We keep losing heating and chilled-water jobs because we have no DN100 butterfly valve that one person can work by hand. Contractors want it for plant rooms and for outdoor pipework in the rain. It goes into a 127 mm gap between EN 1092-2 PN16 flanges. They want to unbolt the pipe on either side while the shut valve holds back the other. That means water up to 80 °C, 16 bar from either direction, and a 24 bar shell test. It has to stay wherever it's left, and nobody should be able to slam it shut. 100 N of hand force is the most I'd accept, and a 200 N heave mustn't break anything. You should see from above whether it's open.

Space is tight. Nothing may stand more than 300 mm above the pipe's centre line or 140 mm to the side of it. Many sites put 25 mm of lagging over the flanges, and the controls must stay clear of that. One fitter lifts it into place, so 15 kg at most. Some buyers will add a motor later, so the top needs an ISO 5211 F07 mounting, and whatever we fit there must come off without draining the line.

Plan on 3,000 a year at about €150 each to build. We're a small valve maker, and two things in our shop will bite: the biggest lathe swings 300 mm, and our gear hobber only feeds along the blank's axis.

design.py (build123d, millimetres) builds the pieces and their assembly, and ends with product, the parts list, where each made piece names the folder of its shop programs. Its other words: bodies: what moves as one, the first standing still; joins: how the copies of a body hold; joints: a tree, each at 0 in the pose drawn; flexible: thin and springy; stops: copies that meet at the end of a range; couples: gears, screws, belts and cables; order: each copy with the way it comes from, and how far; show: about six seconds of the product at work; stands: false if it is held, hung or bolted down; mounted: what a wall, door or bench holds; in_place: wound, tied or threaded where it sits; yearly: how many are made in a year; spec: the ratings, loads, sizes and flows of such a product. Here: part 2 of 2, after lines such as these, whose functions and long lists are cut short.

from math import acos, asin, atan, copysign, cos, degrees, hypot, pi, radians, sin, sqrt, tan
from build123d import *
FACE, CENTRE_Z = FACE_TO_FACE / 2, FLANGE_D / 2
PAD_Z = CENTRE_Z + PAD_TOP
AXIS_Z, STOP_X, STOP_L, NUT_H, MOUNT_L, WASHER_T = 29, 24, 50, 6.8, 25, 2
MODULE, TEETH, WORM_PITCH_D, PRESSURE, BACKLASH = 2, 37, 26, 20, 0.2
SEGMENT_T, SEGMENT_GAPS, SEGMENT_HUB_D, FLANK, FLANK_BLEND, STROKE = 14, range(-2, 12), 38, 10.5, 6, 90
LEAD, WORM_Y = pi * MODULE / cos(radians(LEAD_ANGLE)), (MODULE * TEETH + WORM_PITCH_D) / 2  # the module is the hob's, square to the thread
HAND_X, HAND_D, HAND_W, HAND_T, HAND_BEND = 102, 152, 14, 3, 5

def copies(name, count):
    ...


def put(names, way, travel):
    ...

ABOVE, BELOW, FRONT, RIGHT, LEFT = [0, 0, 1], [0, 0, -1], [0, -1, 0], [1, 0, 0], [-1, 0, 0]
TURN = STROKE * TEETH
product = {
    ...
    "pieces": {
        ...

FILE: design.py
        "Mounting bolt": {"bought": "ISO4017 M8x25", "material": "stainless steel 304", "finish": "stainless steel"},
        "Long bolt": {"bought": "ISO4017 M8x30", "material": "stainless steel 304", "finish": "stainless steel"},
        "Warning label": {"bought": "self-adhesive outdoor label 64 x 22 x 0.2, printed: shut valve before unbolting gearbox, then lock stem with plate from under pad", "material": "polyester film", "finish": "white plastic", "grams": 0.4},

        "Spring washer": {"bought": "spring lock washer M8, DIN 127 B, 8.1 x 14.8 x 2", "material": "stainless spring steel 301", "finish": "stainless steel", "grams": 1.6},
        "Cover screw": {"bought": "ISO4762 M4x20", "material": "stainless steel 304", "finish": "stainless steel"},
        "Pointer screw": {"bought": "ISO7380 M3x8", "material": "stainless steel 304", "finish": "stainless steel"},
    },
    "bodies": {
        "valve": ["Body-1"],
        "input": ["Input shaft-1", "Worm-1", "Handwheel-1", "Handwheel hub-1", *copies("Drive pin", 2), *copies("Thrust race", 2)],
        **{f"cage {k}": [f"Thrust balls-{k}"] for k in "12"},
        "output": ["Stem-1", "Stem circlip-1", "Disc-1", "Worm wheel-1", "Pointer-1", "Pointer gasket-1", *copies("Pointer screw", 2), *copies("Hub O-ring", 2)],
    },
    "joins": [
        *[[bush, "Body-1", "press"] for bush in ("Foot bush-1", "Neck bush-1", "Top bush-1")],
        ["Liner-1", "Body-1", "overmould"],
        *[[part, "Gear housing-1", "press"] for part in copies("Shaft bush", 2) + copies("Shaft seal", 2) + copies("Dowel", 2)],
        ["Drive pin-1", "Worm-1", "press"], ["Drive pin-1", "Input shaft-1", "press"],
        ["Drive pin-2", "Handwheel hub-1", "press"], ["Drive pin-2", "Input shaft-1", "press"],
        ["Handwheel-1", "Handwheel hub-1", "weld"],  # a 2 mm MIG fillet round the hub; its bead is left out
        ["Warning label-1", "Cover-1", "glue"],
        # Medium-strength sealant locks and seals these threads, and a key or spanner undoes them
        *[[screw, "Gear housing-1", "glue"] for screw in copies("Stop screw", 2)],
        *[[screw, "Worm wheel-1", "glue"] for screw in copies("Pointer screw", 2)],
    ],
    "joints": [
        {"name": "handwheel", "type": "hinge", "on": "valve", "moves": "input", "at": [0, WORM_Y, PAD_Z + AXIS_Z], "axis": [1, 0, 0], "range": [0, TURN]},
        {"name": "disc", "type": "hinge", "on": "valve", "moves": "output", "at": [0, 0, CENTRE_Z], "axis": [0, 0, 1], "range": [0, STROKE]},
        *[{"name": f"cage {k}", "type": "hinge", "on": "valve", "moves": f"cage {k}", "at": [0, WORM_Y, PAD_Z + AXIS_Z], "axis": [1, 0, 0]} for k in "12"],
    ],
    "couples": [{"follows": "disc", "drive": "handwheel", "ratio": 1 / TEETH, "between": ["Worm wheel-1", "Worm-1"]}],
    # Each stop can be set 5 degrees either way; the range is the one that they are locked at
    "stops": [{"joint": "disc", "at": 0, "between": ["Worm wheel-1", "Stop screw-1"]}, {"joint": "disc", "at": STROKE, "between": ["Worm wheel-1", "Stop screw-2"]}],
    "order": [
        {"put": ["Body-1"]},
        put("Foot bush-1", ABOVE, 245), {"put": ["Liner-1"], "in_place": "poured"}, put("Neck bush-1", ABOVE, 110),
        put("Disc-1", FRONT, 90),  # it goes in greased and edge first, and is then turned shut
        put("Stem-1", ABOVE, 260), put("Back-up ring-1", ABOVE, 60), put("Stem O-ring-1", ABOVE, 60), put("Top bush-1", ABOVE, 55),
        put("Stem circlip-1", ABOVE, 45), put("Stem washer-1", ABOVE, 45), put("Circlip-1", ABOVE, 40),
        {"group": "gearbox", "steps": [
            {"put": ["Gear housing-1"]}, put(copies("Dowel", 2), ABOVE, 15),
            {"put": ["Shaft bush-1"], "path": [[12, 0, 0], [0, 0, 40]]}, {"put": ["Shaft bush-2"], "path": [[-12, 0, 0], [0, 0, 40]]},
            {"group": "wheel", "steps": [{"put": ["Worm wheel-1"]}, put("Hub O-ring-1", BELOW, 15), put("Hub O-ring-2", ABOVE, 15)]}, put("@wheel", ABOVE, 55),
            {"put": ["Worm-1"], "path": [[0, 5.5, 3.5], [0, 0, 40]]},  # down behind the wheel, and forward into mesh
            *[put([f"Thrust {part}-{k}" for part in ("seat", "balls", "race")], ABOVE, 40) for k in "12"],
            {"group": "handwheel", "steps": [{"put": ["Handwheel hub-1"]}, put("Handwheel-1", RIGHT, 30)]},
            {"group": "input", "steps": [{"put": ["Input shaft-1"]}, put("@handwheel", RIGHT, 30), put("Drive pin-2", ABOVE, HAND_D)]},  # on the bench, with shaft and hub in V-blocks
            put("Shaft seal-2", RIGHT, 10), put("@input", RIGHT, 110), put("Drive pin-1", ABOVE, 35), put("Shaft seal-1", LEFT, 10),
            put("Gasket-1", ABOVE, 30), put("Cover-1", ABOVE, 30), put(copies("Cover screw", 4), ABOVE, 25),  # once the case is packed with grease
            put("Pointer gasket-1", ABOVE, 10), put("Pointer-1", ABOVE, 10), put(copies("Pointer screw", 2), ABOVE, 12),
            put("Warning label-1", ABOVE, 10),
        ]},
        put("@gearbox", ABOVE, 35), put("Locking plate-1", BELOW, 10), put(copies("Spring washer", 4), BELOW, 10),
        put(copies("Mounting bolt", 2), BELOW, 30), put(copies("Long bolt", 2), BELOW, 35),
        *[step for k in "12" for step in ({"group": f"stop {k}", "steps": [{"put": [f"Stop screw-{k}"]}, put(f"Lock nut-{k}", [0, 1, 0], 50)]}, put(f"@stop {k}", FRONT, 45))],
    ],
    "show": [{"move": {"handwheel": TURN}, "seconds": 4, "steady": True}, {"move": {"handwheel": 0}, "seconds": 3, "steady": True}],
    "stands": False,
    "mounted": ["Body-1"],
    "spec": {
        "mates": [["Body-1", "PCD 180"]],
        "work": [{"drive": "handwheel", "by": "hand", "out": "disc", "travel": STROKE, "newtons": 40000}],  # seating torque, in N mm
        "loads": [{"in": "Body-1", "bar": 16}, {"joint": "disc", "newton_metres": 40}, {"joint": "handwheel", "newtons": 200}],
        "flows": [{"of": "water", "bar": 16, "in": [0, -FACE + 3, CENTRE_Z], "out": [0, FACE - 3, CENTRE_Z], "open": {"handwheel": TURN}, "shut": {"handwheel": 0}, "bore": 30}],  # on each side of the open disc
    },
}
